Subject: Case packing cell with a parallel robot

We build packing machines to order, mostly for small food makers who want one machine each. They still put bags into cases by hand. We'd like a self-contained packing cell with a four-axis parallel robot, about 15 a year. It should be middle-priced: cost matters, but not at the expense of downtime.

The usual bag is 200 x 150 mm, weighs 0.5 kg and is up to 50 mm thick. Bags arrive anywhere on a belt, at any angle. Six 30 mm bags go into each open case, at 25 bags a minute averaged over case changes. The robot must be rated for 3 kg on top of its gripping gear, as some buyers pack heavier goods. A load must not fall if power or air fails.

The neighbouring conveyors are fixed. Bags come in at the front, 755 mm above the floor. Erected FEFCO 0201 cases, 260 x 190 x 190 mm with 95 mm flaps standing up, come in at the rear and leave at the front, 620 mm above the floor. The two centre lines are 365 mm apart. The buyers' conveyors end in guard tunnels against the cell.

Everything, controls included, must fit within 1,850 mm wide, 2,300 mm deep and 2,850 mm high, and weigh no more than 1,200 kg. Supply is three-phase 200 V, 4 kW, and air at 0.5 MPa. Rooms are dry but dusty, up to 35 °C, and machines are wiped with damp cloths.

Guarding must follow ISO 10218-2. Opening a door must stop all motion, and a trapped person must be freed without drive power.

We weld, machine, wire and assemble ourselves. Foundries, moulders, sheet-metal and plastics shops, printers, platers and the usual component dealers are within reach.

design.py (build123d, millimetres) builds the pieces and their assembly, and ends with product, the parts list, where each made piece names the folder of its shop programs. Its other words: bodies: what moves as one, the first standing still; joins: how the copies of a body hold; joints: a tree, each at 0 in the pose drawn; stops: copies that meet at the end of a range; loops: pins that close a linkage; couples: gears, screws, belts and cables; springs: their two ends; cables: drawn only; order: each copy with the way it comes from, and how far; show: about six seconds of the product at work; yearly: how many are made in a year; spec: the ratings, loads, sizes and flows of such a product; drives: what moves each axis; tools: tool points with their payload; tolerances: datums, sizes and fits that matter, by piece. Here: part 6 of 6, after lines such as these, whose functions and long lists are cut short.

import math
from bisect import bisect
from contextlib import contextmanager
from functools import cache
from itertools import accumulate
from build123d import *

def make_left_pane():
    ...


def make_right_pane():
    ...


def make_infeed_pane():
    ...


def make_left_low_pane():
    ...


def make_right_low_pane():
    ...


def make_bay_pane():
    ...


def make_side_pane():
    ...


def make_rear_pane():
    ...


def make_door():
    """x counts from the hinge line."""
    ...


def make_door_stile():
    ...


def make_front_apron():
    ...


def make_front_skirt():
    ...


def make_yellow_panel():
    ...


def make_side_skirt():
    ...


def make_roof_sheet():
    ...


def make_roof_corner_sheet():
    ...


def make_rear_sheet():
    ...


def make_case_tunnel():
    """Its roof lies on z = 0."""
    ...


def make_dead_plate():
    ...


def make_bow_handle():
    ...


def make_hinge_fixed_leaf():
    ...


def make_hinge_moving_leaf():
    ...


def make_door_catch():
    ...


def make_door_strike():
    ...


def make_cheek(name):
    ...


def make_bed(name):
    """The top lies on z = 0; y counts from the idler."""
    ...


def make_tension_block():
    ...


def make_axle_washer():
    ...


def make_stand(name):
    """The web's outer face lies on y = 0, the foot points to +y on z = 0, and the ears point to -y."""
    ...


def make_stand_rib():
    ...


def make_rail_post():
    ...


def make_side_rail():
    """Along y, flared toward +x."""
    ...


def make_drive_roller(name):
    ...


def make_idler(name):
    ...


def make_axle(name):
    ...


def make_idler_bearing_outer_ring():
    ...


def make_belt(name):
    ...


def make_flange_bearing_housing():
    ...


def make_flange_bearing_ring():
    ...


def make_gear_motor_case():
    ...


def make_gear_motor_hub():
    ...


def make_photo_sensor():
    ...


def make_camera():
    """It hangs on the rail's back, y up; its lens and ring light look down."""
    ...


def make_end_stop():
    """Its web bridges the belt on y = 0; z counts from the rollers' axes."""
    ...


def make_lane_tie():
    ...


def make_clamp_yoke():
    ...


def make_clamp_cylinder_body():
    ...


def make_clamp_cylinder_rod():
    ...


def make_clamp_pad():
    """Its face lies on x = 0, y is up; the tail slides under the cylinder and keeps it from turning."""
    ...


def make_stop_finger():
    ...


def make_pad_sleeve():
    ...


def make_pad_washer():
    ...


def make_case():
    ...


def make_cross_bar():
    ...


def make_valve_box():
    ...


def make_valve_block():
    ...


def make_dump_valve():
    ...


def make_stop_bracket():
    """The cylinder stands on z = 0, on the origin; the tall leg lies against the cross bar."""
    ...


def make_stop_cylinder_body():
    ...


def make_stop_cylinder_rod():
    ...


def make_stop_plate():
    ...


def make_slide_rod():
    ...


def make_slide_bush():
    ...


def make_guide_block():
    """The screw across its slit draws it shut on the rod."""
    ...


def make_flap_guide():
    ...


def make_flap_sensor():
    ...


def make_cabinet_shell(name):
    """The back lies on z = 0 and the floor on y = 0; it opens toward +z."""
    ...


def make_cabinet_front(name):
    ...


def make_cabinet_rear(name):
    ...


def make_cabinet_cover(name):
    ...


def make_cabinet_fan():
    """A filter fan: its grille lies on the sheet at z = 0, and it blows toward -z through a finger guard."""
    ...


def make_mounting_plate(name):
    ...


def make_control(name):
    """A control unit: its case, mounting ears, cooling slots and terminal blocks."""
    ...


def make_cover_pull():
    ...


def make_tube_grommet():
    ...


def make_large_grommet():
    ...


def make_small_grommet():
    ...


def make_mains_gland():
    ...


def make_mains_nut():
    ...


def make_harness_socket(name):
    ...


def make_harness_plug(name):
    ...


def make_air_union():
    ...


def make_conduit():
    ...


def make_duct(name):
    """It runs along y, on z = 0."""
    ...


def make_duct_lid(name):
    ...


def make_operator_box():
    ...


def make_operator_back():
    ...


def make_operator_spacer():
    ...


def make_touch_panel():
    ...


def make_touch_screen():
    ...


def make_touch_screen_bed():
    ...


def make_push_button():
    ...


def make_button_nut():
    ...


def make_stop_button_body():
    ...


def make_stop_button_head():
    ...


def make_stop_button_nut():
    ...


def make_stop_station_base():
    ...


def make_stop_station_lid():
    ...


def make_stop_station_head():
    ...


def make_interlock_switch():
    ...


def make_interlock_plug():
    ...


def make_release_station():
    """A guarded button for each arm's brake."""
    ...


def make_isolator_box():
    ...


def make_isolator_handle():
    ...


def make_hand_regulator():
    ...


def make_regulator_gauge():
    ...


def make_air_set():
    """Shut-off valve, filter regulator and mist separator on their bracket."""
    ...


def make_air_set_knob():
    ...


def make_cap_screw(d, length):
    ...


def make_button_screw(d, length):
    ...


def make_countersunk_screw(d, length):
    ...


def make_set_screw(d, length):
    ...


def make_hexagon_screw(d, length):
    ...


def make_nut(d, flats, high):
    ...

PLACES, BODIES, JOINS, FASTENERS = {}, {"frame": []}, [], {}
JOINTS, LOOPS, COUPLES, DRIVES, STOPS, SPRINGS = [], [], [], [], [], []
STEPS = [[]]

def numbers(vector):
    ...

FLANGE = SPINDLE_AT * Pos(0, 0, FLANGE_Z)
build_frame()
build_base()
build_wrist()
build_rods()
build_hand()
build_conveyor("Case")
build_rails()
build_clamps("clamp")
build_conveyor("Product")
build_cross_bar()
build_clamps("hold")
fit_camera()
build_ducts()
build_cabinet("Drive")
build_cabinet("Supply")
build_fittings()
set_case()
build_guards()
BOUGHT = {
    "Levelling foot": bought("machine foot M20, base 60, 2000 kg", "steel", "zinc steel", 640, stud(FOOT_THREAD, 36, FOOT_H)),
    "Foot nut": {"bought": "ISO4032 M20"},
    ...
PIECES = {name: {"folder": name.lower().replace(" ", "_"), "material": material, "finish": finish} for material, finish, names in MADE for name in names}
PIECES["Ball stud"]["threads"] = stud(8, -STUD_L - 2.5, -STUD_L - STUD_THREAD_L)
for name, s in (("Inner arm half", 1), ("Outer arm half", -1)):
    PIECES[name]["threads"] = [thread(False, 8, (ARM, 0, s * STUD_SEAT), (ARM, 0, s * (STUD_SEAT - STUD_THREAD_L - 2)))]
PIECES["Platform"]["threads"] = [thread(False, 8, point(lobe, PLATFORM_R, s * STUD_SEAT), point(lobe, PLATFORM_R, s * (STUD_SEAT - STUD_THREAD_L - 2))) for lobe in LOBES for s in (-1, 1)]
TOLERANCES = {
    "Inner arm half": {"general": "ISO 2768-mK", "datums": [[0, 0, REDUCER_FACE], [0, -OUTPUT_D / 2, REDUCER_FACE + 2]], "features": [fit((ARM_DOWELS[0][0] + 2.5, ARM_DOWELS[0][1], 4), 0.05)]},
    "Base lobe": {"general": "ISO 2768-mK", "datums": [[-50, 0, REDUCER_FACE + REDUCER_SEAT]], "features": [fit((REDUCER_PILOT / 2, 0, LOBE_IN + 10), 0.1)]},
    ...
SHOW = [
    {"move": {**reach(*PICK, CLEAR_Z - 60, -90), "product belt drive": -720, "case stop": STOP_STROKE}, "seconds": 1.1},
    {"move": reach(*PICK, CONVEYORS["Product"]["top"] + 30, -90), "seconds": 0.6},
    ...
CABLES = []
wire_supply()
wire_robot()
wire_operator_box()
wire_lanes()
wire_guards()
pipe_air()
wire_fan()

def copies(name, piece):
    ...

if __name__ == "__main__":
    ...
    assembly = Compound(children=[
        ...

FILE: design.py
        *copies("Idler bearing outer ring", make_idler_bearing_outer_ring()),  # Idler bearing outer ring
        *copies("Case drive roller", make_drive_roller("Case")),  # Case drive roller
        *copies("Case belt", make_belt("Case")),  # Case belt
        *copies("Lane tie", make_lane_tie()),  # Lane tie
        *copies("Axle washer", make_axle_washer()),  # Axle washer
        *copies("Tension block", make_tension_block()),  # Tension block
        *copies("Tension nut", make_nut(5, 8, 4.7)),  # Tension nut
        *copies("Flange bearing housing", make_flange_bearing_housing()),  # Flange bearing housing
        *copies("Flange bearing ring", make_flange_bearing_ring()),  # Flange bearing ring
        *copies("Photo sensor", make_photo_sensor()),  # Photo sensor
        *copies("Gear motor case", make_gear_motor_case()),  # Gear motor case
        *copies("Gear motor hub", make_gear_motor_hub()),  # Gear motor hub
        *copies("Side rail", make_side_rail()),  # Side rail
        *copies("Rail post", make_rail_post()),  # Rail post
        *copies("Clamp yoke", make_clamp_yoke()),  # Clamp yoke
        *copies("Clamp cylinder body", make_clamp_cylinder_body()),  # Clamp cylinder body
        *copies("Clamp cylinder rod", make_clamp_cylinder_rod()),  # Clamp cylinder rod
        *copies("Pad sleeve", make_pad_sleeve()),  # Pad sleeve
        *copies("Clamp pad", make_clamp_pad()),  # Clamp pad
        *copies("Pad washer", make_pad_washer()),  # Pad washer
        *copies("Stop finger", make_stop_finger()),  # Stop finger
        *copies("Product stand", make_stand("Product")),  # Product stand
        *copies("Stand rib", make_stand_rib()),  # Stand rib
        *copies("Product cheek", make_cheek("Product")),  # Product cheek
        *copies("Product bed", make_bed("Product")),  # Product bed
        *copies("Product idler", make_idler("Product")),  # Product idler
        *copies("Product axle", make_axle("Product")),  # Product axle
        *copies("Product drive roller", make_drive_roller("Product")),  # Product drive roller
        *copies("Product belt", make_belt("Product")),  # Product belt
        *copies("Cross bar", make_cross_bar()),  # Cross bar
        *copies("Valve box", make_valve_box()),  # Valve box
        *copies("Valve block", make_valve_block()),  # Valve block
        *copies("Dump valve", make_dump_valve()),  # Dump valve
        *copies("Stop bracket", make_stop_bracket()),  # Stop bracket
        *copies("Stop cylinder body", make_stop_cylinder_body()),  # Stop cylinder body
        *copies("Stop cylinder rod", make_stop_cylinder_rod()),  # Stop cylinder rod
        *copies("Stop plate", make_stop_plate()),  # Stop plate
        *copies("Stop nut", make_nut(12, 18, 6)),  # Stop nut
        *copies("Slide bush", make_slide_bush()),  # Slide bush
        *copies("Guide block", make_guide_block()),  # Guide block
        *copies("Slide rod", make_slide_rod()),  # Slide rod
        *copies("Flap guide", make_flap_guide()),  # Flap guide
        *copies("Flap sensor", make_flap_sensor()),  # Flap sensor
        *copies("End stop", make_end_stop()),  # End stop
        *copies("Camera", make_camera()),  # Camera
        *copies("Floor duct", make_duct("Floor")),  # Floor duct
        *copies("Floor duct lid", make_duct_lid("Floor")),  # Floor duct lid
        *copies("Post duct", make_duct("Post")),  # Post duct
        *copies("Post duct lid", make_duct_lid("Post")),  # Post duct lid
        *copies("Short duct", make_duct("Short")),  # Short duct
        *copies("Short duct lid", make_duct_lid("Short")),  # Short duct lid
        *copies("Conduit", make_conduit()),  # Conduit
        *copies("Power socket", make_harness_socket("Power")),  # Power socket
        *copies("Power plug", make_harness_plug("Power")),  # Power plug
        *copies("Signal socket", make_harness_socket("Signal")),  # Signal socket
        *copies("Signal plug", make_harness_plug("Signal")),  # Signal plug
        *copies("Air union", make_air_union()),  # Air union
        *copies("Drive cabinet shell", make_cabinet_shell("Drive")),  # Drive cabinet shell
        *copies("Drive cabinet front", make_cabinet_front("Drive")),  # Drive cabinet front
        *copies("Drive cabinet rear", make_cabinet_rear("Drive")),  # Drive cabinet rear
        *copies("Drive mounting plate", make_mounting_plate("Drive")),  # Drive mounting plate
        *copies("Large grommet", make_large_grommet()),  # Large grommet
        *copies("Small grommet", make_small_grommet()),  # Small grommet
        *copies("Arm servo drive", make_control("Arm servo drive")),  # Arm servo drive
        *copies("Wrist servo drive", make_control("Wrist servo drive")),  # Wrist servo drive
        *copies("Conveyor drive", make_control("Conveyor drive")),  # Conveyor drive
        *copies("Drive protector", make_control("Drive protector")),  # Drive protector
        *copies("Machine controller", make_control("Machine controller")),  # Machine controller
        *copies("Encoder battery", make_control("Encoder battery")),  # Encoder battery
        *copies("Drive terminal strip", make_control("Drive terminal strip")),  # Drive terminal strip
        *copies("Diode module", make_control("Diode module")),  # Diode module
        *copies("Drive cabinet cover", make_cabinet_cover("Drive")),  # Drive cabinet cover
        *copies("Cabinet fan", make_cabinet_fan()),  # Cabinet fan
        *copies("Supply cabinet shell", make_cabinet_shell("Supply")),  # Supply cabinet shell
        *copies("Supply cabinet front", make_cabinet_front("Supply")),  # Supply cabinet front
        *copies("Supply cabinet rear", make_cabinet_rear("Supply")),  # Supply cabinet rear
        *copies("Supply mounting plate", make_mounting_plate("Supply")),  # Supply mounting plate
        *copies("Main breaker", make_control("Main breaker")),  # Main breaker
        *copies("Contactor", make_control("Contactor")),  # Contactor
        *copies("Safety relay", make_control("Safety relay")),  # Safety relay
        *copies("Power supply", make_control("Power supply")),  # Power supply
        *copies("Supply protector", make_control("Supply protector")),  # Supply protector
        *copies("Terminal strip", make_control("Terminal strip")),  # Terminal strip
        *copies("Circuit protector", make_control("Circuit protector")),  # Circuit protector
        *copies("Mains gland", make_mains_gland()),  # Mains gland
        *copies("Mains nut", make_mains_nut()),  # Mains nut
        *copies("Supply cabinet cover", make_cabinet_cover("Supply")),  # Supply cabinet cover
        *copies("Cover pull", make_cover_pull()),  # Cover pull
        *copies("Operator back", make_operator_back()),  # Operator back
        *copies("Operator spacer", make_operator_spacer()),  # Operator spacer
        *copies("Operator box", make_operator_box()),  # Operator box
        *copies("Touch panel", make_touch_panel()),  # Touch panel
        *copies("Touch screen bed", make_touch_screen_bed()),  # Touch screen bed
        *copies("Touch screen", make_touch_screen()),  # Touch screen
        *copies("Tube grommet", make_tube_grommet()),  # Tube grommet
        *copies("Green button", make_push_button()),  # Green button
        *copies("Yellow button", make_push_button()),  # Yellow button
        *copies("Black button", make_push_button()),  # Black button
        *copies("Button nut", make_button_nut()),  # Button nut
        *copies("Stop button body", make_stop_button_body()),  # Stop button body
        *copies("Stop button head", make_stop_button_head()),  # Stop button head
        *copies("Stop button nut", make_stop_button_nut()),  # Stop button nut
        *copies("Stop station base", make_stop_station_base()),  # Stop station base
        *copies("Stop station lid", make_stop_station_lid()),  # Stop station lid
        *copies("Stop station head", make_stop_station_head()),  # Stop station head
        *copies("Interlock switch", make_interlock_switch()),  # Interlock switch
        *copies("Interlock plug", make_interlock_plug()),  # Interlock plug
        *copies("Release station", make_release_station()),  # Release station
        *copies("Isolator box", make_isolator_box()),  # Isolator box
        *copies("Isolator handle", make_isolator_handle()),  # Isolator handle
        *copies("Hand regulator", make_hand_regulator()),  # Hand regulator
        *copies("Regulator gauge", make_regulator_gauge()),  # Regulator gauge
        *copies("Air set", make_air_set()),  # Air set
        *copies("Air set knob", make_air_set_knob()),  # Air set knob
        *copies("Case", make_case()),  # Case
        *copies("Front apron", make_front_apron()),  # Front apron
        *copies("Front skirt", make_front_skirt()),  # Front skirt
        *copies("Infeed pane", make_infeed_pane()),  # Infeed pane
        *copies("Left pane", make_left_pane()),  # Left pane
        *copies("Bow handle", make_bow_handle()),  # Bow handle
        *copies("Right pane", make_right_pane()),  # Right pane
        *copies("Yellow panel", make_yellow_panel()),  # Yellow panel
        *copies("Rear pane", make_rear_pane()),  # Rear pane
        *copies("Roof sheet", make_roof_sheet()),  # Roof sheet
        *copies("Roof corner sheet", make_roof_corner_sheet()),  # Roof corner sheet
        *copies("Rear sheet", make_rear_sheet()),  # Rear sheet
        *copies("Case tunnel", make_case_tunnel()),  # Case tunnel
        *copies("Dead plate", make_dead_plate()),  # Dead plate
        *copies("Left low pane", make_left_low_pane()),  # Left low pane
        *copies("Right low pane", make_right_low_pane()),  # Right low pane
        *copies("Side pane", make_side_pane()),  # Side pane
        *copies("Side skirt", make_side_skirt()),  # Side skirt
        *copies("Bay pane", make_bay_pane()),  # Bay pane
        *copies("Door catch", make_door_catch()),  # Door catch
        *copies("Door", make_door()),  # Door
        *copies("Door stile", make_door_stile()),  # Door stile
        *copies("Door strike", make_door_strike()),  # Door strike
        *copies("Hinge fixed leaf", make_hinge_fixed_leaf()),  # Hinge fixed leaf
        *copies("Hinge moving leaf", make_hinge_moving_leaf()),  # Hinge moving leaf
        *copies("Hinge nut", make_nut(5, 8, 4.7)),  # Hinge nut
        *copies("Button screw M4x8", make_button_screw(4, 8)),  # Button screw M4x8
        *copies("Button screw M4x10", make_button_screw(4, 10)),  # Button screw M4x10
        *copies("Button screw M4x12", make_button_screw(4, 12)),  # Button screw M4x12
        *copies("Button screw M5x8", make_button_screw(5, 8)),  # Button screw M5x8
        *copies("Button screw M5x10", make_button_screw(5, 10)),  # Button screw M5x10
        *copies("Button screw M5x12", make_button_screw(5, 12)),  # Button screw M5x12
        *copies("Button screw M5x16", make_button_screw(5, 16)),  # Button screw M5x16
        *copies("Button screw M5x25", make_button_screw(5, 25)),  # Button screw M5x25
        *copies("Button screw M6x12", make_button_screw(6, 12)),  # Button screw M6x12
        *copies("Button screw M6x16", make_button_screw(6, 16)),  # Button screw M6x16
        *copies("Cap screw M3x8", make_cap_screw(3, 8)),  # Cap screw M3x8
        *copies("Cap screw M3x10", make_cap_screw(3, 10)),  # Cap screw M3x10
        *copies("Cap screw M3x16", make_cap_screw(3, 16)),  # Cap screw M3x16
        *copies("Cap screw M4x12", make_cap_screw(4, 12)),  # Cap screw M4x12
        *copies("Cap screw M4x14", make_cap_screw(4, 14)),  # Cap screw M4x14
        *copies("Cap screw M4x16", make_cap_screw(4, 16)),  # Cap screw M4x16
        *copies("Cap screw M4x20", make_cap_screw(4, 20)),  # Cap screw M4x20
        *copies("Cap screw M4x35", make_cap_screw(4, 35)),  # Cap screw M4x35
        *copies("Cap screw M5x10", make_cap_screw(5, 10)),  # Cap screw M5x10
        *copies("Cap screw M5x12", make_cap_screw(5, 12)),  # Cap screw M5x12
        *copies("Cap screw M5x16", make_cap_screw(5, 16)),  # Cap screw M5x16
        *copies("Cap screw M5x20", make_cap_screw(5, 20)),  # Cap screw M5x20
        *copies("Cap screw M5x25", make_cap_screw(5, 25)),  # Cap screw M5x25
        *copies("Cap screw M5x35", make_cap_screw(5, 35)),  # Cap screw M5x35
        *copies("Cap screw M5x55", make_cap_screw(5, 55)),  # Cap screw M5x55
        *copies("Cap screw M6x16", make_cap_screw(6, 16)),  # Cap screw M6x16
        *copies("Cap screw M6x20", make_cap_screw(6, 20)),  # Cap screw M6x20
        *copies("Cap screw M6x25", make_cap_screw(6, 25)),  # Cap screw M6x25
        *copies("Cap screw M6x35", make_cap_screw(6, 35)),  # Cap screw M6x35
        *copies("Cap screw M6x50", make_cap_screw(6, 50)),  # Cap screw M6x50
        *copies("Cap screw M8x20", make_cap_screw(8, 20)),  # Cap screw M8x20
        *copies("Cap screw M10x65", make_cap_screw(10, 65)),  # Cap screw M10x65
        *copies("Cap screw M12x40", make_cap_screw(12, 40)),  # Cap screw M12x40
        *copies("Countersunk screw M5x12", make_countersunk_screw(5, 12)),  # Countersunk screw M5x12
        *copies("Countersunk screw M5x16", make_countersunk_screw(5, 16)),  # Countersunk screw M5x16
        *copies("Hexagon screw M5x50", make_hexagon_screw(5, 50)),  # Hexagon screw M5x50
        *copies("Set screw M4x5", make_set_screw(4, 5)),  # Set screw M4x5
        *copies("Set screw M6x10", make_set_screw(6, 10)),  # Set screw M6x10
        *copies("Set screw M10x10", make_set_screw(10, 10)),  # Set screw M10x10
    ])

product = {
    "name": "Delta robot case packer",
    "yearly": 15,
    "pieces": {**PIECES, **BOUGHT, **FASTENERS},
    "bodies": {**BODIES, "frame": ["Front left post-1"]},
    "joins": JOINS,
    "joints": JOINTS,
    "stops": STOPS,
    "loops": LOOPS,
    "couples": COUPLES,
    "springs": SPRINGS,
    "drives": DRIVES,
    "tools": [{"on": "Wrist spindle-1", "at": numbers(FLANGE.position), "payload_kg": 3}],  # counted on top of the hand
    "tolerances": TOLERANCES,
    "cables": CABLES,
    "order": STEPS[0],
    "show": SHOW,
    "spec": {"grams": 900000, "volts": 200, "watts": 4000},
}
